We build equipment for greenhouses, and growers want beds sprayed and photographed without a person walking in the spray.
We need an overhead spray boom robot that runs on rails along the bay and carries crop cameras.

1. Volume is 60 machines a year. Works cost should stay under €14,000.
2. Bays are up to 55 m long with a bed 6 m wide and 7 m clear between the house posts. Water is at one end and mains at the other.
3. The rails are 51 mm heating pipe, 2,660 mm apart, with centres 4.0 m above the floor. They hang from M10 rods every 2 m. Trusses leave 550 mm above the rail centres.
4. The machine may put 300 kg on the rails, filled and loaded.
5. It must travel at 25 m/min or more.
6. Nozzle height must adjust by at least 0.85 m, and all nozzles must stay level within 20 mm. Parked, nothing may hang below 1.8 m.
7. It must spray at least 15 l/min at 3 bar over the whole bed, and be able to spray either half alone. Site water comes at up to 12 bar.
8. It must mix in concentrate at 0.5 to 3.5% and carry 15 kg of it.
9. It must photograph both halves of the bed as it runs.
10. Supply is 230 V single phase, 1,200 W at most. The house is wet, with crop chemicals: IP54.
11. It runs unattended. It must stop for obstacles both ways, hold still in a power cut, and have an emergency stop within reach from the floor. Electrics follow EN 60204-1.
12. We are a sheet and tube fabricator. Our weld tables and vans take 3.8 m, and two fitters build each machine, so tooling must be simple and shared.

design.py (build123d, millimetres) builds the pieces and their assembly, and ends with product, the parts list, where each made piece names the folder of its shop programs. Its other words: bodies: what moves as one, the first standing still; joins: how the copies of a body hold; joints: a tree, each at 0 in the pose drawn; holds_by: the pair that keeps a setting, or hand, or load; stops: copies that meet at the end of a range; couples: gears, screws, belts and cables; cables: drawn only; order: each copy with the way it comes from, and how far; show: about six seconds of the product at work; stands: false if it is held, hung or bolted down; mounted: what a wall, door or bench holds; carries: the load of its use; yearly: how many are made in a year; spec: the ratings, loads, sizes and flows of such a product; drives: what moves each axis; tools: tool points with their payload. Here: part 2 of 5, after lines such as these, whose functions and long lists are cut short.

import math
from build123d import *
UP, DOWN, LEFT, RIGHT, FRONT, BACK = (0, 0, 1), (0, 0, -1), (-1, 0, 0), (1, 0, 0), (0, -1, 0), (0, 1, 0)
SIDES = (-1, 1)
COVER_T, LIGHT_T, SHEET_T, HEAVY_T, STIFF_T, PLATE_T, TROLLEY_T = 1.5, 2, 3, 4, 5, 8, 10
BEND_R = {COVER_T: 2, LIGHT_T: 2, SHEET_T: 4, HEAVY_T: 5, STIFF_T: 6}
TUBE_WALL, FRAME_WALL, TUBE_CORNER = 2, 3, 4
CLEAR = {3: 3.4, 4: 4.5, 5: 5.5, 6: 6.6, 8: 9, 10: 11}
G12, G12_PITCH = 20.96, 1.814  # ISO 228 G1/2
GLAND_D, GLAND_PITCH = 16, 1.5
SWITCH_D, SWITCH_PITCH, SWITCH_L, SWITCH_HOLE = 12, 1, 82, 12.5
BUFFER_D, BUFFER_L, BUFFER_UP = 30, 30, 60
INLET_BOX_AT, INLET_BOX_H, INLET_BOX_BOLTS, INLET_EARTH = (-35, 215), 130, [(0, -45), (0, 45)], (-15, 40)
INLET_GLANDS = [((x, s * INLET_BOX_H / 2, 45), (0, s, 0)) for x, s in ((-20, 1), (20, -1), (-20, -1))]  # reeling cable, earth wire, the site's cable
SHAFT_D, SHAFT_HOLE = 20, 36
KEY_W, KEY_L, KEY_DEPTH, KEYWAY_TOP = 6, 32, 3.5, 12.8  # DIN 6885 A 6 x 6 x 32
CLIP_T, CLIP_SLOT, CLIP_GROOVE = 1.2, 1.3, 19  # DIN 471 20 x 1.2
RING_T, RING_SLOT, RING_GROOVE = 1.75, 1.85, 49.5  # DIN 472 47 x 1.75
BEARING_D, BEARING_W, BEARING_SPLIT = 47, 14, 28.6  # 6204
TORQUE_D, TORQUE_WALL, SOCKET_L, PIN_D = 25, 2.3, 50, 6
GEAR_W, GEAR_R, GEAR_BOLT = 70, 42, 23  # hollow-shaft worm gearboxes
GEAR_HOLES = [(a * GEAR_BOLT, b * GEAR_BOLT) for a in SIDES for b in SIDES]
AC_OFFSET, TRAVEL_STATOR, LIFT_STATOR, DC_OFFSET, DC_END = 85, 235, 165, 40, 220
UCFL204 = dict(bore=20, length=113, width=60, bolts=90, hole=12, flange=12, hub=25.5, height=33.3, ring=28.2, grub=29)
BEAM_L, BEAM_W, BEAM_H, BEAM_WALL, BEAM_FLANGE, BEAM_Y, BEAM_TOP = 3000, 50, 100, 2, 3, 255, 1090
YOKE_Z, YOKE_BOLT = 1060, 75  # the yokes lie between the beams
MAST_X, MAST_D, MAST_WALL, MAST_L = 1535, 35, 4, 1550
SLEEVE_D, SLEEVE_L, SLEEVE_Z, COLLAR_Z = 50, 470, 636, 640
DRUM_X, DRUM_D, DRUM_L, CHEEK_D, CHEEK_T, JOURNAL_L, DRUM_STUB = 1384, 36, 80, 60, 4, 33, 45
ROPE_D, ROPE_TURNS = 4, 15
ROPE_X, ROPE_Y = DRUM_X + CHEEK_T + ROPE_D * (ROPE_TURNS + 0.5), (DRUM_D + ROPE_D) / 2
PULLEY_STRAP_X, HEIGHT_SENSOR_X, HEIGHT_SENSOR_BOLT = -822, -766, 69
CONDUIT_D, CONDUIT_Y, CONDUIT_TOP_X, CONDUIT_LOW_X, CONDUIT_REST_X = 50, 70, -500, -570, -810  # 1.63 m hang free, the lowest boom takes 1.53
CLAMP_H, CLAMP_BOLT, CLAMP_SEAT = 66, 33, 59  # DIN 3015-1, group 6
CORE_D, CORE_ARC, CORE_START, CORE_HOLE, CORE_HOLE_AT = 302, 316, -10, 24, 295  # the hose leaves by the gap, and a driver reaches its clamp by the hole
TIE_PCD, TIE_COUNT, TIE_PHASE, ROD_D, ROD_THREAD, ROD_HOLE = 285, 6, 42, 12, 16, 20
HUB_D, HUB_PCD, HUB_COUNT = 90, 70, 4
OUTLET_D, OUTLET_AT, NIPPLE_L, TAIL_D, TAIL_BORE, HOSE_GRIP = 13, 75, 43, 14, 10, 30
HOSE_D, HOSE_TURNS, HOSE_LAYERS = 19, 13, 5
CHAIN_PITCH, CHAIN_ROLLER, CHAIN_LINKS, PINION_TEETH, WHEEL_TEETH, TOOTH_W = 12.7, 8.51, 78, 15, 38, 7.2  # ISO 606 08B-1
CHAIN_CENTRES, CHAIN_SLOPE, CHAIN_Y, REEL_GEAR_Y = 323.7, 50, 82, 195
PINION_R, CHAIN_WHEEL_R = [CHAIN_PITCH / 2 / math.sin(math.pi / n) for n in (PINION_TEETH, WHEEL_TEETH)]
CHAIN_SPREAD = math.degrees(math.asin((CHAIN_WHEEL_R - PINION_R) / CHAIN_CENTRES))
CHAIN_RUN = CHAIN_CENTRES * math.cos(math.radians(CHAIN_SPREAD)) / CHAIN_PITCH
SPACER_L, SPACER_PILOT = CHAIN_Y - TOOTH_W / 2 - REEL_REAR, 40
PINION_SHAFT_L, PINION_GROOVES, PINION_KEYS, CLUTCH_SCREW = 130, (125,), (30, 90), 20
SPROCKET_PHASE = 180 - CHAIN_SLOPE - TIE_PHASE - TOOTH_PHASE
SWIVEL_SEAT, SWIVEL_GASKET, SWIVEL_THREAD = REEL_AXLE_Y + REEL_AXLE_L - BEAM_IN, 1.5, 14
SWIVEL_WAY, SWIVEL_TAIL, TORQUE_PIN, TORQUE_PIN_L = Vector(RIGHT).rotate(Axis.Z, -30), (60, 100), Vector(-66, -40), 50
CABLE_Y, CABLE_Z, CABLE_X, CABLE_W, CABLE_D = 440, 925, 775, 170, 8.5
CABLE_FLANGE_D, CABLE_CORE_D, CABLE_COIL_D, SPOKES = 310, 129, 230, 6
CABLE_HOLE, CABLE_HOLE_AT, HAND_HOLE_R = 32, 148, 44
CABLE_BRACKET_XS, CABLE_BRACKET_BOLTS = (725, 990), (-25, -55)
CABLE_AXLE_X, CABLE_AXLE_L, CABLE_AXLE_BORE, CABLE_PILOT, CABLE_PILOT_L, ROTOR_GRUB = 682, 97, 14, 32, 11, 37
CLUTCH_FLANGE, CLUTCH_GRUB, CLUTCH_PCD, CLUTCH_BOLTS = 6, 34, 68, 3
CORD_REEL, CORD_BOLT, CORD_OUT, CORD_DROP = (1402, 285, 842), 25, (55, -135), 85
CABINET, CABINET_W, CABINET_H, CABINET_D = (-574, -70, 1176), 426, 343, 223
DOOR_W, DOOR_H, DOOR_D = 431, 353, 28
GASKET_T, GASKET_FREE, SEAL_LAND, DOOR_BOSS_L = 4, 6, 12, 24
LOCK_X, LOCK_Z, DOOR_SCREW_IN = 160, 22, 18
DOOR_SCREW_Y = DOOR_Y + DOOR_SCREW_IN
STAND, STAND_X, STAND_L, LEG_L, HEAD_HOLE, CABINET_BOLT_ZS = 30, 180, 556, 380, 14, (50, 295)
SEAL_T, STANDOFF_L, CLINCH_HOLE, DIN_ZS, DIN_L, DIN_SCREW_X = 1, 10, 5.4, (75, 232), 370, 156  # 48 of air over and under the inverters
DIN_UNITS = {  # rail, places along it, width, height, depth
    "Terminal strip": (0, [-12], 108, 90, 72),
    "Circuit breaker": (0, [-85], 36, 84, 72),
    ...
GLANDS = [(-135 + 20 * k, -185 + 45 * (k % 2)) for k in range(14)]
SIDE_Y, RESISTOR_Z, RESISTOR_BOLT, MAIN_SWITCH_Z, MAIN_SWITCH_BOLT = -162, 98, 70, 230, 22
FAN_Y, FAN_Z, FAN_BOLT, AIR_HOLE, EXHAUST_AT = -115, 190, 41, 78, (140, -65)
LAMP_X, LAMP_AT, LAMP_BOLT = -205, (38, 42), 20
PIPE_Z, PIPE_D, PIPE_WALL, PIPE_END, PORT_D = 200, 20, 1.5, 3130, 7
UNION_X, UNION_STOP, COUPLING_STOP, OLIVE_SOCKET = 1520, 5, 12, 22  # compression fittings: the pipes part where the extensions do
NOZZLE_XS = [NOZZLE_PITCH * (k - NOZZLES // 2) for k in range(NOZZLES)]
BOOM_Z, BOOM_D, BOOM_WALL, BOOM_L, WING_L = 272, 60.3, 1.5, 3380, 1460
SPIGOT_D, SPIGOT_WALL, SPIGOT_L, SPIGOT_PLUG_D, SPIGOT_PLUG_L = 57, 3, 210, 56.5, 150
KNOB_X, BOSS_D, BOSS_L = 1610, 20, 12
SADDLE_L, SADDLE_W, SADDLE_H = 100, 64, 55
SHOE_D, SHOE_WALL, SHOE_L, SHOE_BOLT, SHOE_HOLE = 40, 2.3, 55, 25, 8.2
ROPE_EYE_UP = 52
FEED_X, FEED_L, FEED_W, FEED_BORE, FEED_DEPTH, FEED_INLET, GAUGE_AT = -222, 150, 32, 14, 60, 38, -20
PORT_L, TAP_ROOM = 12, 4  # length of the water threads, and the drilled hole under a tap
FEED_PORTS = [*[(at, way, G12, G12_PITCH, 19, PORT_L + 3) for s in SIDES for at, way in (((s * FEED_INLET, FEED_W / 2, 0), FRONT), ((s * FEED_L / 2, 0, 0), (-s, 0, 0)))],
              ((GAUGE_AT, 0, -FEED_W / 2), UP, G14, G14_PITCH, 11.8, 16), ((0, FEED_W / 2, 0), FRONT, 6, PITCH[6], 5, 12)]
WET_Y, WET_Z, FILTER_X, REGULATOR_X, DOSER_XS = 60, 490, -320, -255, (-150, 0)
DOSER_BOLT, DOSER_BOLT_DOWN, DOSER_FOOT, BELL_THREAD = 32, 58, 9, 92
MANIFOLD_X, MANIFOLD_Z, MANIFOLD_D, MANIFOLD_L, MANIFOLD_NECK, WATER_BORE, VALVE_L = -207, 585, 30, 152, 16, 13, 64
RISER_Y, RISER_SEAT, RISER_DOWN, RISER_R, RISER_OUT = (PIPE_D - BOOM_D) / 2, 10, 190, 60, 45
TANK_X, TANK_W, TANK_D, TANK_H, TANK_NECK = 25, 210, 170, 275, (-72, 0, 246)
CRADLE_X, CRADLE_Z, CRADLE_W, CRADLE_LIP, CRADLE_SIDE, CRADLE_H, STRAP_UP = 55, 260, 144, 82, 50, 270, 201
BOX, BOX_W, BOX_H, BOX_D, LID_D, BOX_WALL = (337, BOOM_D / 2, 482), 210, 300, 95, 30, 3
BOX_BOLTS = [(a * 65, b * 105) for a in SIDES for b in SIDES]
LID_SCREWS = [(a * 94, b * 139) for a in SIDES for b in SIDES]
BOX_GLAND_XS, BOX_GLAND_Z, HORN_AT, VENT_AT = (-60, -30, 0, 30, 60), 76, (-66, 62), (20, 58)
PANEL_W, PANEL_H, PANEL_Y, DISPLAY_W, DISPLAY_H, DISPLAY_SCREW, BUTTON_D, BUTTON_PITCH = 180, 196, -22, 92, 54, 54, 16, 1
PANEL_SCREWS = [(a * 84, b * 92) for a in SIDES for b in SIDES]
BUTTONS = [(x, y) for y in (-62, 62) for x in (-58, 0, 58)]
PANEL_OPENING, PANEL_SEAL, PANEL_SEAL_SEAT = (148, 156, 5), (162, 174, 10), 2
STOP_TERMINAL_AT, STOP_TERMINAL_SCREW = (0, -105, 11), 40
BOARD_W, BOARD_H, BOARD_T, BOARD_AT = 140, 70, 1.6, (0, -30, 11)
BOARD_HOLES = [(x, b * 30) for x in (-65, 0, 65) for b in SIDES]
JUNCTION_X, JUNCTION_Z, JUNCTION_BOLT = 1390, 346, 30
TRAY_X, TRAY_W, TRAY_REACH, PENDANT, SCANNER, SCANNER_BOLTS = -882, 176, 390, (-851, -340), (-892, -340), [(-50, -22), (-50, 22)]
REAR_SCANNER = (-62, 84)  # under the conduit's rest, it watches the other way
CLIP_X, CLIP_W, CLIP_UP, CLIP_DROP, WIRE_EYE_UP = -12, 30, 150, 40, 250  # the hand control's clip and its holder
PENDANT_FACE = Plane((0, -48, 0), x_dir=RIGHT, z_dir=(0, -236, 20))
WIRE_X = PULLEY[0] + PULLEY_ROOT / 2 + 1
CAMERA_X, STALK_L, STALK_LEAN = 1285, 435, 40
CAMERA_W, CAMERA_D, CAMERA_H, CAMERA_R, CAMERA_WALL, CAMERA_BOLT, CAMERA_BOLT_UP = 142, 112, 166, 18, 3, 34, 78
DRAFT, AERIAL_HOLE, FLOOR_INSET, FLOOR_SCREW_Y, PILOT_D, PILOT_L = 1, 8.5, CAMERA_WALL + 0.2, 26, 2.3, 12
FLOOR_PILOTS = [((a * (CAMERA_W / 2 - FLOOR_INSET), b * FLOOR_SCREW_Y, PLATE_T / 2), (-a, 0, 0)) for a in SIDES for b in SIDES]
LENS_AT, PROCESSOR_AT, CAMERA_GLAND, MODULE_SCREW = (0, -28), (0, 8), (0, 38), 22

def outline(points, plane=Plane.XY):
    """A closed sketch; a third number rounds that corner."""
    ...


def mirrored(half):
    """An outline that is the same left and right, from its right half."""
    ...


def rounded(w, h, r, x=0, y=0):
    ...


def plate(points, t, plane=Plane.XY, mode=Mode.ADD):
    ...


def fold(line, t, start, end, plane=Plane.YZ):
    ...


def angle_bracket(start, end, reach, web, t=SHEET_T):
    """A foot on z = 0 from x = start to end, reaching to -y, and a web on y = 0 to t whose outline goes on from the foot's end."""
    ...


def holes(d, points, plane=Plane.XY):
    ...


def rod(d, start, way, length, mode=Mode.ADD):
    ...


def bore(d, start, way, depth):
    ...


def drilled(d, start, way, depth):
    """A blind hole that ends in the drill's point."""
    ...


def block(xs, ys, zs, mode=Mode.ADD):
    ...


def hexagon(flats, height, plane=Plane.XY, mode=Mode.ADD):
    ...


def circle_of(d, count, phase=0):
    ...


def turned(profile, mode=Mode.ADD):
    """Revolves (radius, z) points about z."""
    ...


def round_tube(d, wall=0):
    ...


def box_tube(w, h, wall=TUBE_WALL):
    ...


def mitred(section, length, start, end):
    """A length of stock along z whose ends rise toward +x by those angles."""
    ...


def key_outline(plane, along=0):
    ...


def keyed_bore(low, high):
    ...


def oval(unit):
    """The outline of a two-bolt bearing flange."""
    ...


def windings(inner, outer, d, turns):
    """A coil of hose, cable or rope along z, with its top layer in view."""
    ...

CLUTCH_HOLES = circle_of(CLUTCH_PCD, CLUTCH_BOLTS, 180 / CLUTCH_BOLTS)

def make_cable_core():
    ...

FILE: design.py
def make_stand_upright():
    with BuildPart() as leg:
        extrude(box_tube(STAND, STAND), LEG_L)
        for z in CABINET_BOLT_ZS:  # the bolts' heads pass the rear wall
            bore(CLEAR[6], (0, 0, CABINET[2] + z - BEAM_TOP - STAND), FRONT, STAND)
            bore(HEAD_HOLE, (0, 0, CABINET[2] + z - BEAM_TOP - STAND), BACK, STAND)
        holes(CLEAR[6], [(0, 10)], Plane.XZ)  # drain
    return leg.part


CABINET_BOLTS = [(s * STAND_X, z) for s in SIDES for z in CABINET_BOLT_ZS]
RIGHT_WALL_SCREWS = [(SIDE_Y, RESISTOR_Z + s * RESISTOR_BOLT) for s in SIDES] + [(SIDE_Y + s * MAIN_SWITCH_BOLT, MAIN_SWITCH_Z) for s in SIDES]
LEFT_WALL_SCREWS, EXHAUST_SCREWS = [[(u + s * FAN_BOLT, v + s * FAN_BOLT) for s in SIDES] for u, v in ((FAN_Y, FAN_Z), EXHAUST_AT)]


def make_cabinet_shell():
    with BuildPart() as shell:
        half = CABINET_W / 2
        fold([(half, -CABINET_D), (half, 0), (-half, 0), (-half, -CABINET_D)], COVER_T, 0, CABINET_H, Plane.XY)
        holes(CLEAR[6], CABINET_BOLTS, Plane.XZ)
        for way, places in ((RIGHT, RIGHT_WALL_SCREWS), (LEFT, LEFT_WALL_SCREWS)):
            for y, z in places:
                bore(CLEAR[5], (0, y, z), way, CABINET_W)
        for z in (RESISTOR_Z, MAIN_SWITCH_Z):  # lead holes
            bore(16, (0, SIDE_Y, z), RIGHT, CABINET_W)
        bore(AIR_HOLE, (0, FAN_Y, FAN_Z), LEFT, CABINET_W)
    return shell.part


def make_cabinet_roof():
    with BuildPart() as roof:
        plate(mirrored([(CABINET_W / 2, -CABINET_D), (CABINET_W / 2, 0, 3.5)]), LIGHT_T)
        holes(CLEAR[6], [(s * LOCK_X, DOOR_SCREW_Y) for s in SIDES])
    return roof.part


def make_gland_plate():
    with BuildPart() as floor:
        plate(mirrored([(CABINET_W / 2, -CABINET_D), (CABINET_W / 2, 0, 3.5)]), HEAVY_T)
        holes(GLAND_D, GLANDS)
        holes(AIR_HOLE, [EXHAUST_AT])
        holes(CLEAR[5], EXHAUST_SCREWS)
    return floor.part


def door_opening(t, boss_hole):
    """Leaves a sealing land all round, and round the two lower bosses."""
    side, low, high, ear = CABINET_W / 2 - SEAL_LAND, SEAL_LAND - HEAVY_T, CABINET_H + LIGHT_T - SEAL_LAND, 13
    plate(mirrored([(LOCK_X - ear, low, 3), (LOCK_X - ear, LOCK_Z + ear, 10), (LOCK_X + ear, LOCK_Z + ear, 10), (LOCK_X + ear, low, 3), (side, low, 3), (side, high, 3)]), t, mode=Mode.SUBTRACT)
    holes(boss_hole, [(s * LOCK_X, LOCK_Z) for s in SIDES])


def make_door_frame():
    with BuildPart() as frame:
        plate(mirrored([(CABINET_W / 2, -HEAVY_T, 1), (CABINET_W / 2, CABINET_H + LIGHT_T, 1)]), LIGHT_T)
        door_opening(LIGHT_T, ROD_D + 0.3)
    return frame.part


def make_door_boss():
    with BuildPart() as boss:  # blind, so that no water follows the screw
        extrude(round_tube(ROD_D), DOOR_BOSS_L)
        bore(6, (0, 0, 0), UP, ROD_THREAD - 3)
        drilled(5, (0, 0, 0), UP, ROD_HOLE - 3)
    return boss.part


DOOR_Z = CABINET_H + LIGHT_T + COVER_T - DOOR_H / 2


def make_cabinet_door():
    with BuildPart() as door:
        corner = COVER_T + BEND_R[COVER_T]
        for span, length, plane in ((DOOR_H, DOOR_W, Plane.YZ), (DOOR_W, DOOR_H, Plane.XZ)):
            fold([(-span / 2, DOOR_D), (-span / 2, 0), (span / 2, 0), (span / 2, DOOR_D)], COVER_T, corner - length / 2, length / 2 - corner, plane)
        holes(CLEAR[6], [(s * LOCK_X, DOOR_Z - LOCK_Z) for s in SIDES])
        for s in SIDES:
            bore(CLEAR[6], (s * LOCK_X, 0, DOOR_SCREW_IN), FRONT, DOOR_H)
    return door.part


def make_door_gasket():
    with BuildPart() as gasket:  # drawn free: the frame squeezes it by a third
        plate(rounded(DOOR_W - 8, DOOR_H - 8, 3, y=DOOR_Z), GASKET_FREE)
        door_opening(GASKET_FREE, ROD_D + 1)
    return gasket.part


def make_mounting_plate():
    with BuildPart() as back:
        plate(rounded(CABINET_W - 36, 280, 4, y=DOOR_Z), LIGHT_T)
        holes(CLEAR[6], CABINET_BOLTS)
        holes(CLINCH_HOLE, [(s * DIN_SCREW_X, z) for s in SIDES for z in DIN_ZS])
    return back.part


def make_lamp_bracket():
    with BuildPart() as bracket:
        angle_bracket(-110, 110, 47, [(110, 26), (55, 76, 8), (-82, 76, 8), (-110, 20)])
        holes(CLEAR[8], [(s * (YOKE_BOLT + 15), -BEAM_W / 2) for s in SIDES])
        holes(CLEAR[4], [(LAMP_AT[0] + s * LAMP_BOLT, LAMP_AT[1]) for s in SIDES], Plane.XZ)
        holes(10, [LAMP_AT], Plane.XZ)
    return bracket.part


# Boom

def make_boom_tube():
    with BuildPart() as tube:
        extrude(round_tube(BOOM_D, BOOM_WALL), BOOM_L)
        for s in SIDES:
            bore(CLEAR[8], (0, 0, BOOM_L / 2 + s * KNOB_X), BACK, BOOM_D)
    return tube.part


def make_boom_extension():
    with BuildPart() as wing:
        extrude(round_tube(BOOM_D, BOOM_WALL), WING_L)
    return wing.part


def make_boom_spigot():
    with BuildPart() as spigot:  # turned to clear the boom tube's seam, with a tapered nose
        r, plug, inner = SPIGOT_D / 2, SPIGOT_PLUG_D / 2, SPIGOT_D / 2 - SPIGOT_WALL
        turned([(inner, 0), (plug - 2, 0), (plug, 12), (plug, SPIGOT_PLUG_L), (r, SPIGOT_PLUG_L + 1), (r, SPIGOT_L), (inner, SPIGOT_L)])
    return spigot.part


def make_knob_boss():
    with BuildPart() as boss:
        extrude(round_tube(BOSS_D), BOSS_L)
        holes(8, [(0, 0)])
    return boss.part


def make_saddle():
    with BuildPart() as saddle:
        half = SADDLE_L / 2
        fold([(half, 10), (half, SADDLE_H), (-half, SADDLE_H), (-half, 10)], HEAVY_T, -SADDLE_W / 2, SADDLE_W / 2, Plane.XZ)
        holes(BOOM_D, [(0, 0)], Plane.YZ)
        holes(12, [(0, 0)])  # drains what stands on it
    return saddle.part


def make_mast_shoe():
    with BuildPart() as shoe:
        extrude(round_tube(SHOE_D, SHOE_WALL), SHOE_L)
        holes(SHOE_HOLE, [(0, SHOE_BOLT)], Plane.XZ)
    return shoe.part


def make_mast():
    with BuildPart() as mast:
        extrude(round_tube(MAST_D, MAST_WALL), MAST_L)
        holes(SHOE_HOLE, [(0, SHOE_BOLT)], Plane.XZ)
    return mast.part


def make_mast_cap():
    with BuildPart() as cap:  # the lower stop; its flat passes the limit switch, which trips when it loses the mast
        extrude(round_tube(SLEEVE_D - 4), HEAVY_T)
        split(bisect_by=Plane.YZ.offset(-MAST_D / 2))
    return cap.part


def make_rope_lug():
    with BuildPart() as lug:
        plate([(-18, 12), (ROPE_Y + 16, 12), (ROPE_Y + 16, ROPE_EYE_UP + 14, 12), (ROPE_Y - 14, ROPE_EYE_UP + 14, 12), (-18, 30)], HEAVY_T)
        holes(BOOM_D, [(0, 0)])
        holes(10, [(ROPE_Y, ROPE_EYE_UP)])
    return lug.part


def make_pipe_hanger():
    with BuildPart() as hanger:
        fold([(0, -12), (0, -25), (24, -25)], LIGHT_T, -18, 48, Plane.XY)
        plate([(-12, -18), (19, -18, 10), (19, 48), (-12, 48)], LIGHT_T, Plane.YZ)
        holes(BOOM_D, [(0, BOOM_Z - PIPE_Z)], Plane.YZ)
        holes(PIPE_D + 0.4, [(0, 0)], Plane.YZ)
    return hanger.part


LEFT_PIPE_L, RIGHT_PIPE_L = [UNION_X - UNION_STOP - FEED_L / 2 - COUPLING_STOP - s * FEED_X for s in SIDES]
WING_PIPE_L = PIPE_END - UNION_X - UNION_STOP


def spray_pipe(length, end=UNION_X - UNION_STOP):
    """From its outer end, with a port under each nozzle."""
    extrude(round_tube(PIPE_D, PIPE_WALL), length)
    for x in NOZZLE_XS:
        if 0 < end + x < length:
            bore(PORT_D, (0, 0, end + x), RIGHT, PIPE_D)


def make_left_spray_pipe():
    with BuildPart() as pipe:
        spray_pipe(LEFT_PIPE_L)
    return pipe.part


def make_right_spray_pipe():
    with BuildPart() as pipe:
        spray_pipe(RIGHT_PIPE_L)
    return pipe.part


def make_wing_pipe():
    with BuildPart() as pipe:
        spray_pipe(WING_PIPE_L, PIPE_END)
    return pipe.part


def make_feed_block():
    with BuildPart() as feed:  # a web parts the left section from the right
        Box(FEED_L, FEED_W, FEED_W)
        for s in SIDES:
            drilled(FEED_BORE, (s * FEED_L / 2, 0, 0), (-s, 0, 0), FEED_DEPTH)
        for at, way, d, _, core, depth in FEED_PORTS:
            bore(d, at, way, depth)
            drilled(core, at, way, depth + TAP_ROOM)
    return feed.part


def make_feed_lug():
    with BuildPart() as lug:  # fixes the spray line, which slides in its hangers
        back, top = FEED_W / 2 + HEAVY_T, BOOM_Z - BOOM_D / 2 - PIPE_Z
        fold([(back, -FEED_W / 2), (back, top), (-FEED_W / 2, top)], HEAVY_T, -18, 18)
        holes(CLEAR[6], [(0, 0)], Plane.XZ)
    return lug.part


def make_manifold():
    with BuildPart() as manifold:
        half, t = MANIFOLD_L / 2, G12 / 2
        end = [(MANIFOLD_D / 2, half), (t - 1.3, half), (t - 1.3, half + 4), (t, half + 4), (t, half + MANIFOLD_NECK - 1.3), (t - 1.3, half + MANIFOLD_NECK), (WATER_BORE / 2, half + MANIFOLD_NECK)]
        turned(end + [(r, -z) for r, z in end[::-1]])
        bore(WATER_BORE - 1, (0, 0, 0), RIGHT, MANIFOLD_D)
        drilled(PIPE_D + 0.1, (MANIFOLD_D, 0, 0), LEFT, MANIFOLD_D - RISER_SEAT)
    return manifold.part


def make_riser():
    with BuildPart() as riser:
        with BuildLine(Plane.XZ):
            FilletPolyline((0, 0), (0, -RISER_DOWN - RISER_R), (RISER_R + RISER_OUT, -RISER_DOWN - RISER_R), radius=RISER_R)
        sweep(round_tube(PIPE_D, PIPE_WALL))
    return riser.part


def make_tank_cradle():
    with BuildPart() as cradle:
        front, arm = -TANK_D - 2 * HEAVY_T - 4, WET_Z - DOSER_BOLT_DOWN - CRADLE_Z
        fold([(front, CRADLE_LIP), (front, 0), (0, 0), (0, CRADLE_H)], HEAVY_T, -CRADLE_W / 2, CRADLE_W / 2)
        left, right = [TANK_X - CRADLE_X + s * (TANK_W / 2 + 2 + HEAVY_T) for s in SIDES]
        fold([(left, CRADLE_SIDE), (left, 0), (right, 0), (right, CRADLE_SIDE)], HEAVY_T, 55, 115, Plane.XZ)  # side stops
        plate(rounded(80, 100, 20, y=-100), HEAVY_T, mode=Mode.SUBTRACT)  # drain
        plate(rounded(60, 90, 20, y=85), HEAVY_T, Plane.XZ, Mode.SUBTRACT)
        tip = MANIFOLD_X - CRADLE_X - 20
        plate([(0, arm - 25), (0, arm + 30), (tip, arm + 30, 6), (tip, arm - 25, 6)], HEAVY_T, Plane.XZ)  # carries the dosers and the riser
    return cradle.part


def make_doser_bar():
    with BuildPart() as bar:
        plate(rounded(DOSER_XS[1] - DOSER_XS[0] + 2 * DOSER_BOLT + 18, 36, 4, x=sum(DOSER_XS) / 2), PLATE_T)
        holes(5, [(x + s * DOSER_BOLT, 0) for x in DOSER_XS for s in SIDES])
    return bar.part


def make_box_plate():
    with BuildPart() as back:
        plate(mirrored([(80, BOOM_Z - BOX[2] - 18, 6), (80, 120, 6)]), STIFF_T)
        plate(rounded(90, 270, 12, y=-40), STIFF_T, mode=Mode.SUBTRACT)
        holes(CLEAR[5], BOX_BOLTS)
    return back.part


def make_key_panel():
    with BuildPart() as panel:
        plate(rounded(PANEL_W, PANEL_H, 5), SHEET_T)
        plate(rounded(DISPLAY_W + 1, DISPLAY_H + 1, 1), SHEET_T, mode=Mode.SUBTRACT)
        holes(BUTTON_D, BUTTONS)
        holes(CLEAR[3], PANEL_SCREWS)
        holes(3, [(s * DISPLAY_SCREW, 0) for s in SIDES])
    return panel.part


def make_panel_gasket():
    with BuildPart() as gasket:  # drawn free: the panel squeezes it by a third
        plate(rounded(*PANEL_SEAL), SHEET_T)
        plate(rounded(*PANEL_OPENING), SHEET_T, mode=Mode.SUBTRACT)
    return gasket.part


def make_valve_board():
    with BuildPart() as board:
        block((-BOARD_W / 2, BOARD_W / 2), (-BOARD_H / 2, BOARD_H / 2), (0, BOARD_T))
        holes(3.2, BOARD_HOLES)
    return board.part


def make_junction_plate():
    with BuildPart() as back:
        plate(mirrored([(42, BOOM_Z - JUNCTION_Z - 8, 5), (42, 15, 5)]), HEAVY_T)
        holes(CLEAR[5], [(s * JUNCTION_BOLT, 0) for s in SIDES])
    return back.part


def make_conduit_shelf():
    with BuildPart() as shelf:
        plate(mirrored([(22, -22, 4), (22, CONDUIT_Y + CLAMP_BOLT + 12, 4)]), PLATE_T)
        holes(6, [(0, CONDUIT_Y + s * CLAMP_BOLT) for s in SIDES])
        holes(CLEAR[5], [Vector(REAR_SCANNER) - bolt for bolt in SCANNER_BOLTS])
    return shelf.part


def make_control_tray():
    with BuildPart() as tray:
        half = TRAY_W / 2
        fold([(half, -20), (half, 0), (-half, 0), (-half, -20)], SHEET_T, -12, TRAY_REACH, Plane.XZ)
        plate(rounded(TRAY_W - 50, 220, 20, y=-150), -SHEET_T, mode=Mode.SUBTRACT)
        holes(CLEAR[5], [(SCANNER[0] - TRAY_X + x, SCANNER[1] + y) for x, y in SCANNER_BOLTS])
    return tray.part


def make_control_holder():
    with BuildPart() as holder:  # the hand control's clip drops into the notch, and the height wire is fast to the eye
        left, right, eye = CLIP_X - CLIP_W / 2 - 0.5, CLIP_X + CLIP_W / 2 + 0.5, WIRE_X - PENDANT[0]
        plate([(left - 10, 0), (eye + 10, 0), (eye + 10, WIRE_EYE_UP + 7, 8), (eye - 10, WIRE_EYE_UP + 7, 8), (right, CLIP_UP + 20, 10), (right, CLIP_UP, 0.5),
               (left, CLIP_UP, 0.5), (left, CLIP_UP + 15, 4), (left - 10, CLIP_UP + 15, 4)], SHEET_T)
        holes(6, [(eye, WIRE_EYE_UP)])
    return holder.part


def make_camera_stalk():
    with BuildPart() as stalk:
        mitred(round_tube(MAST_D, TUBE_WALL), STALK_L, STALK_LEAN, STALK_LEAN - 90)
    return stalk.part


def make_camera_plate():
    with BuildPart() as back:
        plate(rounded(90, 80, 8), SHEET_T)
        holes(CLEAR[5], [(s * CAMERA_BOLT, 0) for s in SIDES])
    return back.part


def camera_form(wall):
    with BuildPart() as form:
        extrude(outline(rounded(CAMERA_W - 2 * wall, CAMERA_D - 2 * wall, CAMERA_R - wall)), CAMERA_H - wall, taper=DRAFT)
        fillet(form.edges().group_by(Axis.Z)[-1], 10 - wall)
    return form.part


def make_camera_shell():
    with BuildPart() as shell:
        add(camera_form(0))
        add(camera_form(CAMERA_WALL), mode=Mode.SUBTRACT)
        for s in SIDES:
            bore(CLEAR[5], (s * CAMERA_BOLT, 0, CAMERA_BOLT_UP), BACK, CAMERA_D)
        holes(CLEAR[3], [(s * FLOOR_SCREW_Y, PLATE_T / 2) for s in SIDES], Plane.YZ)
        holes(AERIAL_HOLE, [(0, 0)])
    return shell.part


def make_camera_floor():
    with BuildPart() as floor:
        plate(rounded(CAMERA_W - 2 * FLOOR_INSET, CAMERA_D - 2 * FLOOR_INSET, CAMERA_R - FLOOR_INSET), PLATE_T)
        holes(CLEAR[3], [(x + s * MODULE_SCREW, y) for x, y in (LENS_AT, PROCESSOR_AT) for s in SIDES])
        holes(30, [LENS_AT])
        holes(GLAND_D, [CAMERA_GLAND])
        for at, way in FLOOR_PILOTS:
            drilled(PILOT_D, at, way, PILOT_L)
    return floor.part


# Standard parts

def make_cap_screw(d, length):
    head, socket = {3: (5.5, 2.5), 4: (7, 3), 5: (8.5, 4), 6: (10, 5), 8: (13, 6), 10: (16, 8)}[d]
    with BuildPart() as screw:
        turned([(0, -length), (d / 2, -length), (d / 2, 0), (head / 2, 0), (head / 2, d), (0, d)])
        hexagon(socket, d, Plane.XY.offset(0.45 * d), Mode.SUBTRACT)
    return screw.part


def make_hex_screw(length):
    with BuildPart() as screw:  # ISO 4017 M6, threaded up to its head
        hexagon(10, 4)
        rod(6, (0, 0, 0), DOWN, length)
    return screw.part


def make_button_screw(d, length):
    head, high, socket = {6: (10.5, 3.3, 4), 10: (17.5, 5.5, 6)}[d]
    with BuildPart() as screw:
        turned([(0, -length), (d / 2, -length), (d / 2, 0), (head / 2, 0), (head / 2, 0.2 * high), (0.4 * head, 0.65 * high), (0.24 * head, high), (0, high)])
        hexagon(socket, high, Plane.XY.offset(0.4 * high), Mode.SUBTRACT)
    return screw.part


def make_tapping_screw():
    with BuildPart() as screw:
        turned([(0, -13), (1.45, -13), (1.45, 0), (2.8, 0), (2.8, 1.5), (1.8, 2.3), (0, 2.3)])
    return screw.part


def make_set_screw(length):
    with BuildPart() as screw:
        rod(6, (0, 0, 0), DOWN, length)
        hexagon(3, 3, Plane.XY.offset(-2.4), Mode.SUBTRACT)
    return screw.part


def make_shoulder_screw(d, length):
    thread_d, thread_l, head, high, socket = {8: (6, 11, 13, 5.5, 4), 12: (10, 16, 18, 9, 6)}[d]
    with BuildPart() as screw:  # ISO 7379
        turned([(0, -thread_l), (thread_d / 2, -thread_l), (thread_d / 2, 0), (d / 2, 0), (d / 2, length), (head / 2, length), (head / 2, length + high), (0, length + high)])
        hexagon(socket, high, Plane.XY.offset(length + 0.4 * high), Mode.SUBTRACT)
    return screw.part


def make_lock_nut(d):
    flats, high, whole = {5: (8, 4.7, 6.2), 6: (10, 5.2, 7), 8: (13, 6.8, 9.2), 10: (16, 8.4, 11.4), 12: (18, 10.8, 14.4)}[d]
    with BuildPart() as nut:
        hexagon(flats, high)
        rod(0.88 * flats, (0, 0, 0), UP, whole)
        holes(d, [(0, 0)])
    return nut.part


def make_washer(inner, outer, t):
    with BuildPart() as washer:
        extrude(round_tube(outer, (outer - inner) / 2), t)
    return washer.part


def make_clinch_nut():
    with BuildPart() as nut:
        turned([(2, -0.9), (CLINCH_HOLE / 2, -0.9), (CLINCH_HOLE / 2, 0), (3.95, 0), (3.95, 2), (2, 2)])
    return nut.part


def make_weld_stud():
    with BuildPart() as stud:  # ISO 13918 PT M6 x 12
        turned([(0, 0), (3.75, 0), (3.75, 1), (3, 1), (3, 12), (0, 12)])
    return stud.part


def make_ring_terminal():
    with BuildPart() as terminal:
        rod(12, (0, 0, 0), UP, 0.8)
        block((0, 12), (-1.7, 1.7), (0, 0.8))
        rod(4.9, (11, 0, 2), RIGHT, 10.5)
        holes(6.4, [(0, 0)])
    return terminal.part


def make_grommet():
    with BuildPart() as grommet:  # as it sits in the cable core
        extrude(round_tube(CABLE_CORE_D + 3, TUBE_WALL + 3), CABLE_HOLE, both=True)
        rod(CABLE_HOLE + 6, (0, 0, 0), RIGHT, CABLE_CORE_D, Mode.INTERSECT)
        with Locations((0, 0, -CABLE_HOLE_AT)):
            add(make_cable_core(), mode=Mode.SUBTRACT)
        bore(CABLE_HOLE - 6, (0, 0, 0), RIGHT, CABLE_CORE_D)
    return grommet.part


def make_hose_clamp():
    with BuildPart() as clamp:  # DIN 3017 A, 12 to 22
        extrude(round_tube(HOSE_D + 1.2), 4.5, both=True)
        block((HOSE_D / 2 - 2, HOSE_D / 2 + 10), (-7, 7), (-6, 6))
        hexagon(7, 7, Plane((HOSE_D / 2 + 5, 7, 0), z_dir=BACK))
        holes(HOSE_D - 0.2, [(0, 0)])
    return clamp.part


def make_switch_nut():
    with BuildPart() as nut:
        hexagon(18, 6)
        holes(SWITCH_D, [(0, 0)])
    return nut.part


def make_slot_nut():
    with BuildPart() as nut:
        plate(mirrored([(4.5, -6.4), (6.75, -4), (6.75, 0), (3.9, 0), (3.9, 1.2)]), 22, Plane.YZ.offset(-11))
        holes(8, [(0, 0)])
    return nut.part


def make_key():
    with BuildPart() as key:
        extrude(key_outline(Plane.YZ), KEY_W)
    return key.part


def make_spring_pin():
    with BuildPart() as pin:
        extrude(round_tube(PIN_D, 1.2), 13, both=True)
        block((0, PIN_D), (-0.3, 0.3), (-13, 13), Mode.SUBTRACT)
    return pin.part


def make_circlip():
    with BuildPart() as clip:
        extrude(round_tube(CLIP_GROOVE + 5.2, 2.6), CLIP_T)
        block((-6, 6), (-13, -8), (0, CLIP_T))
        holes(CLIP_GROOVE, [(0, 0)])
        block((-1.8, 1.8), (-15, 0), (0, CLIP_T), Mode.SUBTRACT)
        holes(2, [(s * 3.8, -11) for s in SIDES])
    return clip.part


def make_bore_circlip():
    with BuildPart() as clip:
        extrude(round_tube(RING_GROOVE, 4.4), RING_T)
        block((-6, 6), (-30, 0), (0, RING_T), Mode.SUBTRACT)
        holes(2.5, [(s * 9, -20.5) for s in SIDES])
    return clip.part


def make_bearing_inner():
    with BuildPart() as ring:
        extrude(round_tube(BEARING_SPLIT, (BEARING_SPLIT - SHAFT_D) / 2), BEARING_W)
    return ring.part


def make_bearing_outer():
    with BuildPart() as ring:
        extrude(round_tube(BEARING_D), BEARING_W)
        chamfer(ring.edges().filter_by(GeomType.CIRCLE), 0.5)
        holes(BEARING_SPLIT + 0.1, [(0, 0)])
    return ring.part


def make_flange_unit(unit):
    with BuildPart() as housing:
        plate(oval(unit), unit["flange"])
        turned([(0, 0), (unit["width"] / 2 - 1, 0), (unit["width"] / 2 - 3, unit["hub"]), (0, unit["hub"])])
        holes(unit["ring"] + 0.1, [(0, 0)])
        bore(unit["ring"] + 8.1, (0, 0, 10.95), UP, 8.1)  # the balls' track
        holes(unit["hole"], circle_of(unit["bolts"], 2))
    return housing.part


def make_flange_unit_ring(unit):
    with BuildPart() as ring:
        rod(unit["ring"], (0, 0, 2.3), UP, unit["height"] - 2.3)
        rod(unit["ring"] + 8, (0, 0, 11), UP, 8)
        holes(unit["bore"], [(0, 0)])
        bore(6, (0, 0, unit["grub"]), BACK, unit["ring"])
    return ring.part


def make_buffer():
    with BuildPart() as buffer:
        turned([(0, -20), (4, -20), (4, 0), (BUFFER_D / 2, 0), (BUFFER_D / 2, BUFFER_L, 3), (0, BUFFER_L)])
    return buffer.part


def make_gland():
    with BuildPart() as gland:
        turned([(0, -8), (GLAND_D / 2, -8), (GLAND_D / 2, 0), (7.6, 0), (7.6, 5.5), (10.6, 5.5), (10.6, 19), (7.6, 25), (0, 25)])
        hexagon(19, 3.5)
        holes(10.2, [(0, 0)])
    return gland.part


def make_cable_grip():
    with BuildPart() as grip:  # a gland with a stocking of wire mesh, which tightens as the cable pulls
        turned([(0, -14), (G12 / 2, -14), (G12 / 2, 0), (11, 0), (11, 24), (5.5, 30), (5, 120), (0, 120)])
        hexagon(24, 6)
        holes(CABLE_D, [(0, 0)])
    return grip.part


def make_standoff():
    with BuildPart() as sleeve:
        extrude(round_tube(14, 3.8), STANDOFF_L)
    return sleeve.part


def make_square_plug():
    with BuildPart() as plug:
        plate(rounded(STAND, STAND, TUBE_CORNER), 4)
        plate(rounded(STAND - 2 * TUBE_WALL, STAND - 2 * TUBE_WALL, 2.5), 12, Plane.XY.offset(-12))
        plate(rounded(STAND - 8, STAND - 8, 2), 12, Plane.XY.offset(-12), Mode.SUBTRACT)
    return plug.part


def make_round_plug():
    with BuildPart() as plug:
        r = BOOM_D / 2 - BOOM_WALL
        turned([(0, 0), (r - 2, 0), (r - 2, -16), (r - 1, -16), (r, -14), (r, 0), (BOOM_D / 2, 0), (BOOM_D / 2, 5, 3), (0, 5)])
    return plug.part


def make_star_knob():
    with BuildPart() as knob:
        turned([(0, 0), (4, 0), (4, 20), (8, 20), (9, 32), (20, 35), (20, 45, 3), (0, 45)])
        holes(12, circle_of(44, 7))
    return knob.part


def make_door_lock():
    with BuildPart() as lock:
        plate(rounded(28, 24, 4), 8)
        block((-11, 11), (-2.5, 2.5), (8, 18))
        rod(6, (0, 0, 0), DOWN, 12)
    return lock.part


# Bought drive units

def worm_head(reach, flange):
    """A worm gearbox about its hollow shaft on z, with four tapped holes in each face."""
    plate([(-GEAR_R, -GEAR_R, 30), (GEAR_R, -GEAR_R, 30), (GEAR_R, 10), (flange, 18), (flange, reach, 6), (-GEAR_R - 8, reach, 12), (-GEAR_R - 8, 18), (-GEAR_R, 10)], GEAR_W)
    holes(30.1, [(0, 0)])
    bore(64, (0, 0, 26.9), UP, 16.2)  # the worm wheel's room
    for x, y in GEAR_HOLES:
        bore(6, (x, y, 0), UP, 14)
        bore(6, (x, y, GEAR_W), DOWN, 14)


def make_brake_gearmotor(stator):
    with BuildPart() as unit:
        worm_head(AC_OFFSET + 50, 70)
        axis = Plane((0, AC_OFFSET, GEAR_W / 2), x_dir=BACK, z_dir=RIGHT)
        rod(60, axis.offset(-56).origin, RIGHT, 8)  # worm bearing cover
        rod(120, axis.offset(70).origin, RIGHT, 22)
        with BuildSketch(axis.offset(92)):  # ribbed stator housing
            Circle(52)
            with PolarLocations(54, 20):
                Rectangle(14, 3)
        extrude(amount=stator)
        rod(128, axis.offset(92 + stator).origin, RIGHT, 125)  # cowl over brake and fan
        fillet(unit.edges().group_by(Axis.X)[-1], 16)
        with BuildSketch(axis.offset(217 + stator)):  # fan grille
            with PolarLocations(30, 10):
                Rectangle(26, 6)
        extrude(amount=-3, mode=Mode.SUBTRACT)
        plate(rounded(90, 84, 8, 165, AC_OFFSET), 56, Plane.XY.offset(-60))  # terminal box
    return unit.part


def make_reel_gearmotor():
    with BuildPart() as unit:
        worm_head(DC_OFFSET + 36, 52)
        rod(66, (52, DC_OFFSET, GEAR_W / 2), RIGHT, DC_END - 52)
        rod(76, (67, DC_OFFSET, GEAR_W / 2), RIGHT, 120)  # stator
        fillet(unit.edges().group_by(Axis.X)[-1], 8)
    return unit.part


def make_hollow_shaft():
    with BuildPart() as output:
        rod(30, (0, 0, 0), UP, GEAR_W)
        rod(62, (0, 0, 27), UP, 16)  # worm wheel
        keyed_bore(0, GEAR_W)
    return output.part


def make_encoder():
    with BuildPart() as case:
        plate(rounded(60, 60, 6), LIGHT_T)
        rod(52, (0, 0, 0), UP, 36)
        holes(32.1, [(0, 0)])
        bore(44.1, (0, 0, 17.9), UP, 2.2)
        holes(CLEAR[6], GEAR_HOLES[::3])
    return case.part


def make_encoder_hub():
    with BuildPart() as hub:
        rod(32, (0, 0, 3), UP, 43)
        rod(44, (0, 0, 18), UP, 2)  # code disc
        holes(SHAFT_D, [(0, 0)])
    return hub.part


def make_limit_switch():
    with BuildPart() as switch:
        rod(SWITCH_D, (0, 0, 0), DOWN, SWITCH_L - 8)
        rod(9, (0, 0, 0), DOWN, SWITCH_L)
    return switch.part


def sprocket_teeth(teeth, r):
    with BuildSketch(Plane.XY.offset(-TOOTH_W / 2)) as disc:
        Circle(r + 2.6)
        with PolarLocations(r, teeth):
            Circle(0.505 * CHAIN_ROLLER, mode=Mode.SUBTRACT)
            Polygon((-1.6, -3.9), (4, -6.4), (4, 6.4), (-1.6, 3.9), align=None, mode=Mode.SUBTRACT)
    return disc.sketch


def make_clutch_sprocket():
    with BuildPart() as clutch:
        extrude(sprocket_teeth(PINION_TEETH, PINION_R), TOOTH_W)
        rod(46, (0, 0, -10), UP, 38)  # friction discs and hub
        hexagon(36, 6, Plane.XY.offset(-16))  # sets the slip torque
        rod(29, (0, 0, 0), UP, REEL_GEAR_Y - GEAR_W - CHAIN_Y)
        keyed_bore(-16, 50)
        bore(6, (0, 0, CLUTCH_SCREW), BACK, 30)
    return clutch.part

def make_cable_clutch():
    with BuildPart() as clutch:
        turned([(0, -SHEET_T), (CABLE_PILOT / 2, -SHEET_T), (CABLE_PILOT / 2, 0), (40, 0), (40, CLUTCH_FLANGE), (27, CLUTCH_FLANGE), (27, 22), (16, 22), (16, 41), (0, 41)])
        hexagon(41, 6, Plane.XY.offset(22))  # sets the slip torque
        keyed_bore(-SHEET_T, 41)
        holes(CLEAR[4], CLUTCH_HOLES)
        bore(6, (0, 0, CLUTCH_GRUB), BACK, 20)
    return clutch.part


def make_reel_sprocket():
    with BuildPart() as wheel:
        extrude(sprocket_teeth(WHEEL_TEETH, CHAIN_WHEEL_R), TOOTH_W)
        holes(SPACER_PILOT, [(0, 0)])
        chamfer([e for e in wheel.edges().filter_by(GeomType.CIRCLE) if abs(e.radius - SPACER_PILOT / 2) < 0.01], 0.8)
        holes(CLEAR[6], circle_of(HUB_PCD, HUB_COUNT, SPROCKET_PHASE))
    return wheel.part


def chain_pins():
    """The pins step by one pitch, clockwise from the top of the small sprocket."""
    wrap, pins = WHEEL_TEETH * (0.5 + CHAIN_SPREAD / 180), []
    for s in range(CHAIN_LINKS):
        if s < CHAIN_RUN:
            pins.append(Vector(s * CHAIN_PITCH, PINION_R).rotate(Axis.Z, CHAIN_SPREAD))
        elif s < CHAIN_RUN + wrap:
            pins.append(Vector(CHAIN_CENTRES, 0) + Vector(0, CHAIN_WHEEL_R).rotate(Axis.Z, CHAIN_SPREAD - (s - CHAIN_RUN) * 360 / WHEEL_TEETH))
        elif s < 2 * CHAIN_RUN + wrap:
            pins.append(Vector((2 * CHAIN_RUN + wrap - s) * CHAIN_PITCH, -PINION_R).rotate(Axis.Z, -CHAIN_SPREAD))
        else:
            pins.append(Vector(0, PINION_R).rotate(Axis.Z, CHAIN_SPREAD + (CHAIN_LINKS - s) * 360 / PINION_TEETH))
    return pins


def make_chain():
    pins = chain_pins()
    links = [Location((p + q) / 2, math.degrees(math.atan2(q.Y - p.Y, q.X - p.X))) for p, q in zip(pins, pins[1:] + pins[:1])]
    with BuildPart() as chain:
        for first, inside in ((0, 3.9), (1, 5.6)):  # inner and outer plates
            with BuildSketch(Plane.XY.offset(inside), Plane.XY.offset(-inside - 1.7)):
                with Locations(*links[first::2]):
                    SlotCenterToCenter(CHAIN_PITCH, 11.8 - first)
            extrude(amount=1.7)
        with Locations(*pins):
            Cylinder(CHAIN_ROLLER / 2, 9)
    return chain.part


def make_swivel_body():
    with BuildPart() as body:  # rides on its spindle; the slotted arm only keeps it from turning
        turned([(0, 41), (24, 41), (24, 84), (18, 88), (18, 114), (0, 114)])
        arm, reach = Plane((0, 0, 41), x_dir=TORQUE_PIN, z_dir=UP), TORQUE_PIN.length
        plate([(0, -16), (reach + 14, -10, 8), (reach + 14, 10, 8), (0, 16)], SHEET_T, arm)
        plate(rounded(12, 8.4, 4, x=reach), SHEET_T, arm, Mode.SUBTRACT)
        rod(TAIL_D, (0, 0, SWIVEL_TAIL[1]), SWIVEL_WAY, SWIVEL_TAIL[0])
        bore(34.1, (0, 0, 0), UP, 82)
        bore(40.1, (0, 0, 59.95), UP, 8.1)
        bore(WATER_BORE, (0, 0, 0), UP, 107)
        bore(TAIL_BORE, (0, 0, SWIVEL_TAIL[1]), SWIVEL_WAY, SWIVEL_TAIL[0])
    return body.part


def make_swivel_rotor():
    with BuildPart() as rotor:
        hexagon(30, 21, Plane.XY.offset(SWIVEL_SEAT - SWIVEL_THREAD))  # a spanner draws it onto its gasket
        rod(34, (0, 0, 82), DOWN, 44)
        rod(40, (0, 0, 60), UP, 8)  # ball race
        bore(G12, (0, 0, 0), UP, SWIVEL_SEAT + SWIVEL_GASKET)
        holes(WATER_BORE, [(0, 0)])
    return rotor.part


def make_slip_ring_case():
    with BuildPart() as case:
        plate(oval(UCFL204), SHEET_T)
        turned([(0, 0), (27, 0), (27, 32, 4), (0, 32)])
        holes(32.1, [(0, 0)])
        bore(42.1, (0, 0, 5.95), UP, 20.1)
        holes(CLEAR[10], circle_of(UCFL204["bolts"], 2))
    return case.part


def make_slip_ring_rotor():
    with BuildPart() as rotor:
        rod(32, (0, 0, 1), UP, 48)
        rod(42, (0, 0, 6), UP, 20)
        bore(SHAFT_D, (0, 0, 0), UP, CABLE_BRACKET_XS[0] - CABLE_AXLE_X)
        bore(6, (0, 0, ROTOR_GRUB), BACK, 20)
    return rotor.part


def make_hose_coil():
    with BuildPart() as coil:
        windings(CORE_D, CORE_D + 2 * HOSE_LAYERS * HOSE_D, HOSE_D, HOSE_TURNS)
    return coil.part


def make_cable_coil():
    with BuildPart() as coil:
        windings(CABLE_CORE_D, CABLE_COIL_D, CABLE_D, round(CABLE_W / CABLE_D))
    return coil.part


def make_rope_coil():
    with BuildPart() as coil:
        windings(DRUM_D, DRUM_D + 2 * ROPE_D, ROPE_D, ROPE_TURNS)
    return coil.part


def make_cord_reel():
    with BuildPart() as reel:
        with BuildSketch():
            Circle(100)
            Polygon((-30, -90), (CORD_OUT[0] - 18, CORD_OUT[1]), (CORD_OUT[0] + 18, CORD_OUT[1]), (96, -20), align=None)
        extrude(amount=60)
        for s in SIDES:
            bore(6, (s * CORD_BOLT, 0, 0), UP, 18)
    return reel.part


def make_cord_reel_cover():
    with BuildPart() as cover:  # spring housing
        plate([(-82, 28, 18), (0, -52, 18), (94, 22, 18), (40, 76, 30), (-40, 76, 30)], 16)
        fillet(cover.edges().group_by(Axis.Z)[-1], 5)
    return cover.part


def make_cord_plug():
    with BuildPart() as plug:
        turned([(0, 0), (5, 0), (7, -18), (13, -26), (13, -68, 3), (0, -68)])
        bore(5, (0, 0, 0), DOWN, 30)
    return plug.part


def make_height_sensor():
    with BuildPart() as sensor:
        plate(rounded(2 * HEIGHT_SENSOR_BOLT + 24, 40, 5), SHEET_T)
        plate(rounded(108, 70, 6, y=15), 76)
        holes(CLEAR[8], [(s * HEIGHT_SENSOR_BOLT, 0) for s in SIDES])
    return sensor.part


def make_conduit_clamp():
    with BuildPart() as clamp:
        plate(rounded(30, 2 * CLAMP_BOLT + 20, 5), CLAMP_H)
        holes(CONDUIT_D, [(0, CLAMP_H / 2)], Plane.YZ)
        holes(CLEAR[6], [(0, s * CLAMP_BOLT) for s in SIDES])
        for s in SIDES:
            bore(11, (0, s * CLAMP_BOLT, CLAMP_SEAT), UP, CLAMP_H)
    return clamp.part


# Bought electrics

def make_din_rail():
    with BuildPart() as rail:  # EN 60715, 35 x 7.5
        plate(mirrored([(13.5, 0), (13.5, 6.5), (17.5, 6.5), (17.5, 7.5), (12.5, 7.5), (12.5, 1)]), DIN_L, Plane.YZ.offset(-DIN_L / 2))
        holes(CLEAR[4], [(s * DIN_SCREW_X, 0) for s in SIDES])
    return rail.part


def make_din_unit(name):
    w, h, deep = DIN_UNITS[name][2:]
    with BuildPart() as unit:
        plate(mirrored([(17.5, 7.5), (17.5, 3), (h / 2, 3), (h / 2, deep - 16), (h / 2 - 14, deep - 16), (h / 2 - 14, deep)]), w, Plane.YZ.offset(-w / 2))
        with Locations((0, 0, deep - 16)), GridLocations(10, h - 14, max(1, w // 10), 2):  # terminal screws
            Box(5, 5, 6, mode=Mode.SUBTRACT)
    return unit.part


def lead_bush():
    """The sealed bush by which a unit's leads pass the cabinet's wall."""
    turned([(6, -5), (7.7, -5), (7.7, 0), (6, 0)])


def make_brake_resistor():
    with BuildPart() as resistor:
        with BuildSketch(Plane.XZ.offset(-105)):
            with Locations((0, 40)):
                RectangleRounded(70, 80, 8)
                with GridLocations(70, 16, 2, 4):  # cooling ribs
                    Rectangle(10, 6, mode=Mode.SUBTRACT)
        extrude(amount=210)
        for s in SIDES:
            bore(5, (0, s * RESISTOR_BOLT, 0), UP, 14)
        lead_bush()
    return resistor.part


def make_main_switch():
    with BuildPart() as switch:
        plate(rounded(66, 52, 5), 68)
        rod(40, (0, 0, 68), UP, 4)
        block((-5, 5), (-19, 19), (72, 84))
        for s in SIDES:
            bore(5, (s * MAIN_SWITCH_BOLT, 0, 0), UP, 14)
        lead_bush()
    return switch.part


def make_inlet_box():
    with BuildPart() as box:
        plate(rounded(80, INLET_BOX_H, 6), 80)
        plate(rounded(50, 60, 4), 86)  # flap over the breaker
        for x, y in INLET_BOX_BOLTS:
            bore(5, (x, y, 0), UP, 12)
        for at, way in INLET_GLANDS:
            bore(GLAND_D, at, -Vector(way), 12)
    return box.part


def make_filter_fan():
    with BuildPart() as fan:
        plate([(-53, 0), (53, 0), (48, 70, 8), (-53, 70)], 110, Plane.YZ.offset(-55))
        block((-52, 52), (-53, 42), (32, 67), Mode.SUBTRACT)  # the hood is open below
        with BuildSketch():
            Circle(38)
            Circle(16, mode=Mode.SUBTRACT)
            with PolarLocations(27, 7):
                Rectangle(30, 5, rotation=25, mode=Mode.SUBTRACT)
        extrude(amount=32, mode=Mode.SUBTRACT)
        for s in SIDES:
            bore(5, (-s * FAN_BOLT, s * FAN_BOLT, 0), UP, 14)
    return fan.part


def make_exhaust_filter():
    with BuildPart() as grille:
        plate(rounded(96, 96, 6), 18)
        with Locations((0, 0, 9)), GridLocations(9, 0, 7, 1):  # louvres over the filter mat
            Box(4, 56, 18, mode=Mode.SUBTRACT)
        for s in SIDES:
            bore(5, (-s * FAN_BOLT, s * FAN_BOLT, 0), UP, 14)
    return grille.part


def make_stop_terminals():
    with BuildPart() as terminals:
        plate(rounded(2 * STOP_TERMINAL_SCREW + 10, 26, 3), 3)
        plate(rounded(2 * STOP_TERMINAL_SCREW - 14, 26, 1), 20)
        holes(CLEAR[3], [(s * STOP_TERMINAL_SCREW, 0) for s in SIDES])
    return terminals.part


def make_warning_lamp():
    with BuildPart() as lamp:
        plate(rounded(66, 36, 14), 28)
        fillet(lamp.edges().group_by(Axis.Z)[-1], 9)
        for s in SIDES:
            bore(4, (s * LAMP_BOLT, 0, 0), UP, 12)
    return lamp.part


BOX_BOSSES = [Vector(x, y) + BOARD_AT for x, y in BOARD_HOLES] + [Vector(s * STOP_TERMINAL_SCREW, 0) + STOP_TERMINAL_AT for s in SIDES]


def make_operator_box():
    with BuildPart() as box:
        plate(rounded(BOX_W, BOX_H, 12), BOX_D)
        offset(amount=-BOX_WALL, openings=box.faces().sort_by(Axis.Z)[-1])
        for x, y in LID_SCREWS:
            rod(19, (x, y, 0), UP, BOX_D)
            bore(4, (x, y, BOX_D), DOWN, 14)
        for x, y in BOX_BOLTS:
            rod(13, (x, y, 0), UP, 13)
            bore(5, (x, y, 0), UP, 10)
        for top in BOX_BOSSES:
            rod(7, top, DOWN, top.Z)
            bore(3, top, DOWN, 8)
        for x in BOX_GLAND_XS:
            bore(GLAND_D, (x, -BOX_H / 2, BOX_GLAND_Z), BACK, BOX_WALL)
        for x, z in (HORN_AT, VENT_AT):
            bore(GLAND_D, (x, BOX_H / 2, z), FRONT, BOX_WALL)
    return box.part


def make_operator_lid():
    with BuildPart() as lid:
        for wall, mode in ((0, Mode.ADD), (BOX_WALL, Mode.SUBTRACT)):
            rim, face = rounded(BOX_W - 2 * wall, BOX_H - 2 * wall, 12 - wall), rounded(BOX_W - 14 - 2 * wall, PANEL_H + 16 - 2 * wall, 12 - wall, y=PANEL_Y)
            loft([outline(rim), outline(rim, Plane.XY.offset(12 - wall)), outline(face, Plane.XY.offset(LID_D - 2 * wall))], ruled=True, mode=mode)
        plate(rounded(*PANEL_OPENING, y=PANEL_Y), LID_D, mode=Mode.SUBTRACT)
        plate(rounded(*[size + 1 for size in PANEL_SEAL], y=PANEL_Y), PANEL_SEAL_SEAT, Plane.XY.offset(LID_D - PANEL_SEAL_SEAT), Mode.SUBTRACT)
        for x, y in LID_SCREWS:
            rod(19, (x, y, 0), UP, 11)
            bore(CLEAR[4], (x, y, 0), UP, 6)
            bore(9, (x, y, 6), UP, LID_D)
        for x, y in PANEL_SCREWS:
            rod(7, (x, y + PANEL_Y, LID_D), DOWN, 10)
            bore(3, (x, y + PANEL_Y, LID_D), DOWN, 8)
    return lid.part


def make_push_button():
    with BuildPart() as button:
        turned([(0, -30), (BUTTON_D / 2, -30), (BUTTON_D / 2, 0), (13, 0), (12, 4), (9, 4), (9, 7, 1.5), (0, 7)])
    return button.part


def make_display():
    with BuildPart() as display:
        plate(rounded(DISPLAY_W + 8, DISPLAY_H + 8, 3), 3)
        plate(rounded(2 * DISPLAY_SCREW + 10, 12, 4), 3)
        plate(rounded(DISPLAY_W, DISPLAY_H, 1), 24, Plane.XY.offset(-24))
        plate(rounded(DISPLAY_W - 12, DISPLAY_H - 12, 1), 1, Plane.XY.offset(2), Mode.SUBTRACT)
        holes(CLEAR[3], [(s * DISPLAY_SCREW, 0) for s in SIDES])
    return display.part


def make_sounder():
    with BuildPart() as sounder:
        turned([(0, -12), (GLAND_D / 2, -12), (GLAND_D / 2, 0), (24, 0), (23, 48, 8), (0, 48)])
    return sounder.part


def make_box_vent():
    with BuildPart() as vent:
        turned([(0, -10), (GLAND_D / 2, -10), (GLAND_D / 2, 0), (14, 0), (14, 8), (32, 8), (30, 20, 12), (12, 26, 30), (0, 26)])
    return vent.part


def make_cable_tie():
    with BuildPart() as tie:  # round the boom tube and the cable behind it
        for t, mode in ((1.2, Mode.ADD), (0, Mode.SUBTRACT)):
            with BuildSketch():
                Circle(BOOM_D / 2 + t)
                with PolarLocations(0, 1, -45):
                    RectangleRounded(BOOM_D / 2 + t, BOOM_D / 2 + t, 3.5 + t, align=Align.MIN)
                    Rectangle(BOOM_D / 2 + t, BOOM_D / 4, align=Align.MIN)
                    Rectangle(BOOM_D / 4, BOOM_D / 2 + t, align=Align.MIN)
            extrude(amount=7.6, mode=mode)
    return tie.part


def make_junction_box():
    with BuildPart() as box:
        plate(rounded(144, 80, 6), 62)
        chamfer(box.edges().group_by(Axis.Z)[-1], 3)
        with BuildSketch(Plane.XY.offset(44)):  # the lid's seam
            Rectangle(150, 90)
            RectangleRounded(142, 78, 5, mode=Mode.SUBTRACT)
        extrude(amount=1, mode=Mode.SUBTRACT)
        with Locations((0, -18, 62)), GridLocations(19, 0, 7, 1):  # capped M12 sockets
            Cylinder(7, 24)
        for s in SIDES:
            bore(5, (s * JUNCTION_BOLT, 0, 0), UP, 16)
    return box.part


def make_hand_control():
    with BuildPart() as control:
        plate([(-48, 0), (45, 0), (45, 236), (-28, 236)], 100, Plane.YZ.offset(-50))
        fillet(control.edges(), 8)
        plate(rounded(72, 140, 4, y=100), 2, PENDANT_FACE.offset(-2), Mode.SUBTRACT)
        bore(16, PENDANT_FACE.from_local_coords((0, 203, 0)), -PENDANT_FACE.z_dir, 20)
        rod(16, PENDANT_FACE.from_local_coords((30, 203, 0)), PENDANT_FACE.z_dir, 8)  # reset button
        with Locations((32, 26, 232)):  # hanging boss
            Cone(14, 6, 34, align=(Align.CENTER, Align.CENTER, Align.MIN))
        low = CLIP_UP - CLIP_DROP  # the clip on its back lifts off the holder
        plate([(44, CLIP_UP), (49, CLIP_UP), (49, low + 8), (51, low), (53, low), (53, CLIP_UP + 8, 4), (44, CLIP_UP + 8)], CLIP_W, Plane.YZ.offset(CLIP_X - CLIP_W / 2))
    return control.part


def make_hand_control_screen():
    with BuildPart() as screen:
        plate(rounded(72, 140, 4), 2)
    return screen.part


def make_emergency_stop():
    with BuildPart() as button:
        turned([(0, -20), (8, -20), (8, 10), (16, 10), (16, 22, 6), (0, 22)])
    return button.part


def make_obstacle_sensor():
    with BuildPart() as sensor:
        plate(rounded(146, 80, 10), 56, Plane.XY.offset(-88))
        plate(rounded(30, 64, 6, x=SCANNER_BOLTS[0][0]), 32, Plane.XY.offset(-32))
        for s in SIDES:
            bore(32, (s * 38, -40, -60), BACK, 3)  # transducers
        for x, y in SCANNER_BOLTS:
            bore(5, (x, y, 0), DOWN, 16)
    return sensor.part


def make_camera_module():
    with BuildPart() as camera:
        plate(rounded(54, 36, 4), 10)
        rod(29.5, (0, 0, -12), UP, 52)  # lens behind its sealed window
        plate(rounded(36, 36, 3), 38, Plane.XY.offset(40))
        for s in SIDES:
            bore(3, (s * MODULE_SCREW, 0, 0), UP, 10)
    return camera.part


def make_camera_processor():
    with BuildPart() as processor:
        plate(rounded(76, 28, 3), 105)
        with Locations((0, -14, 60)), GridLocations(8, 0, 8, 1):  # cooling fins
            Box(4, 12, 90, mode=Mode.SUBTRACT)
        for s in SIDES:
            bore(3, (s * MODULE_SCREW, 0, 0), UP, 10)
    return processor.part


def make_aerial():
    with BuildPart() as aerial:
        turned([(0, -15), (4, -15), (4, 0), (17, 0), (15, 18, 7), (0, 18)])
    return aerial.part


# Bought water fittings

def water_ports(half, male_inlet=True):
    """A passage along x, with a G1/2 inlet on the left and a G1/2 socket on the right."""
    if male_inlet:
        rod(G12, (-half, 0, 0), LEFT, PORT_L)
    else:
        bore(G12, (-half, 0, 0), RIGHT, PORT_L + 2)
    bore(G12, (half, 0, 0), LEFT, PORT_L + 2)
    holes(WATER_BORE, [(0, 0)], Plane.YZ)


def make_filter():
    with BuildPart() as strainer:
        turned([(0, -180), (8, -180), (8, -170), (24, -170, 12), (24, -42), (29, -42), (29, -24), (26, -24), (26, 26, 8), (0, 26)])
        hexagon(30, 70, Plane.YZ.offset(-35))
        bore(42, (0, 0, -155), UP, 135)
        bore(20, (0, 0, -20), UP, 28)
        water_ports(35, male_inlet=False)
    return strainer.part


def make_regulator():
    with BuildPart() as regulator:
        turned([(0, -135), (17, -135, 4), (17, -105), (13, -105), (19, -35), (22, -35), (22, 22, 6), (0, 22)])
        hexagon(30, 60, Plane.YZ.offset(-30))
        rod(20, (0, 0, -18), BACK, 48)  # relief valve, with its spout
        rod(10, (0, 34, -18), DOWN, 24)
        water_ports(30)
    return regulator.part


def make_doser_body():
    with BuildPart() as doser:
        turned([(0, -175), (5, -175), (5, -160), (14, -158), (14, -130), (20, -130), (20, -95), (17, -95), (17, -45), (44, -25), (52, 22), (55, 22), (55, 40), (BELL_THREAD / 2, 40), (BELL_THREAD / 2, 52), (0, 52)])
        rod(38, (-75, 0, 0), RIGHT, 150)
        back = PLATE_T - WET_Y - BOOM_D / 2
        block((-12, 12), (back, 0), (-DOSER_BOLT_DOWN - 12, -30))
        block((-DOSER_BOLT - 9, DOSER_BOLT + 9), (back, back + DOSER_FOOT), (-DOSER_BOLT_DOWN - 14, -30))
        holes(CLEAR[5], [(s * DOSER_BOLT, -DOSER_BOLT_DOWN) for s in SIDES], Plane.XZ)
        bore(5, (0, 0, 0), DOWN, 175)
        water_ports(75)
    return doser.part


def make_doser_bell():
    with BuildPart() as bell:
        turned([(BELL_THREAD / 2, 0), (52, 0), (47, 112, 14), (26, 134, 10), (16, 136), (6, 136), (6, 126), (24, 126), (43, 109), (BELL_THREAD / 2, 15)])
        with PolarLocations(50, 8):
            Box(7, 5, 70, align=(Align.CENTER, Align.CENTER, Align.MIN))
    return bell.part
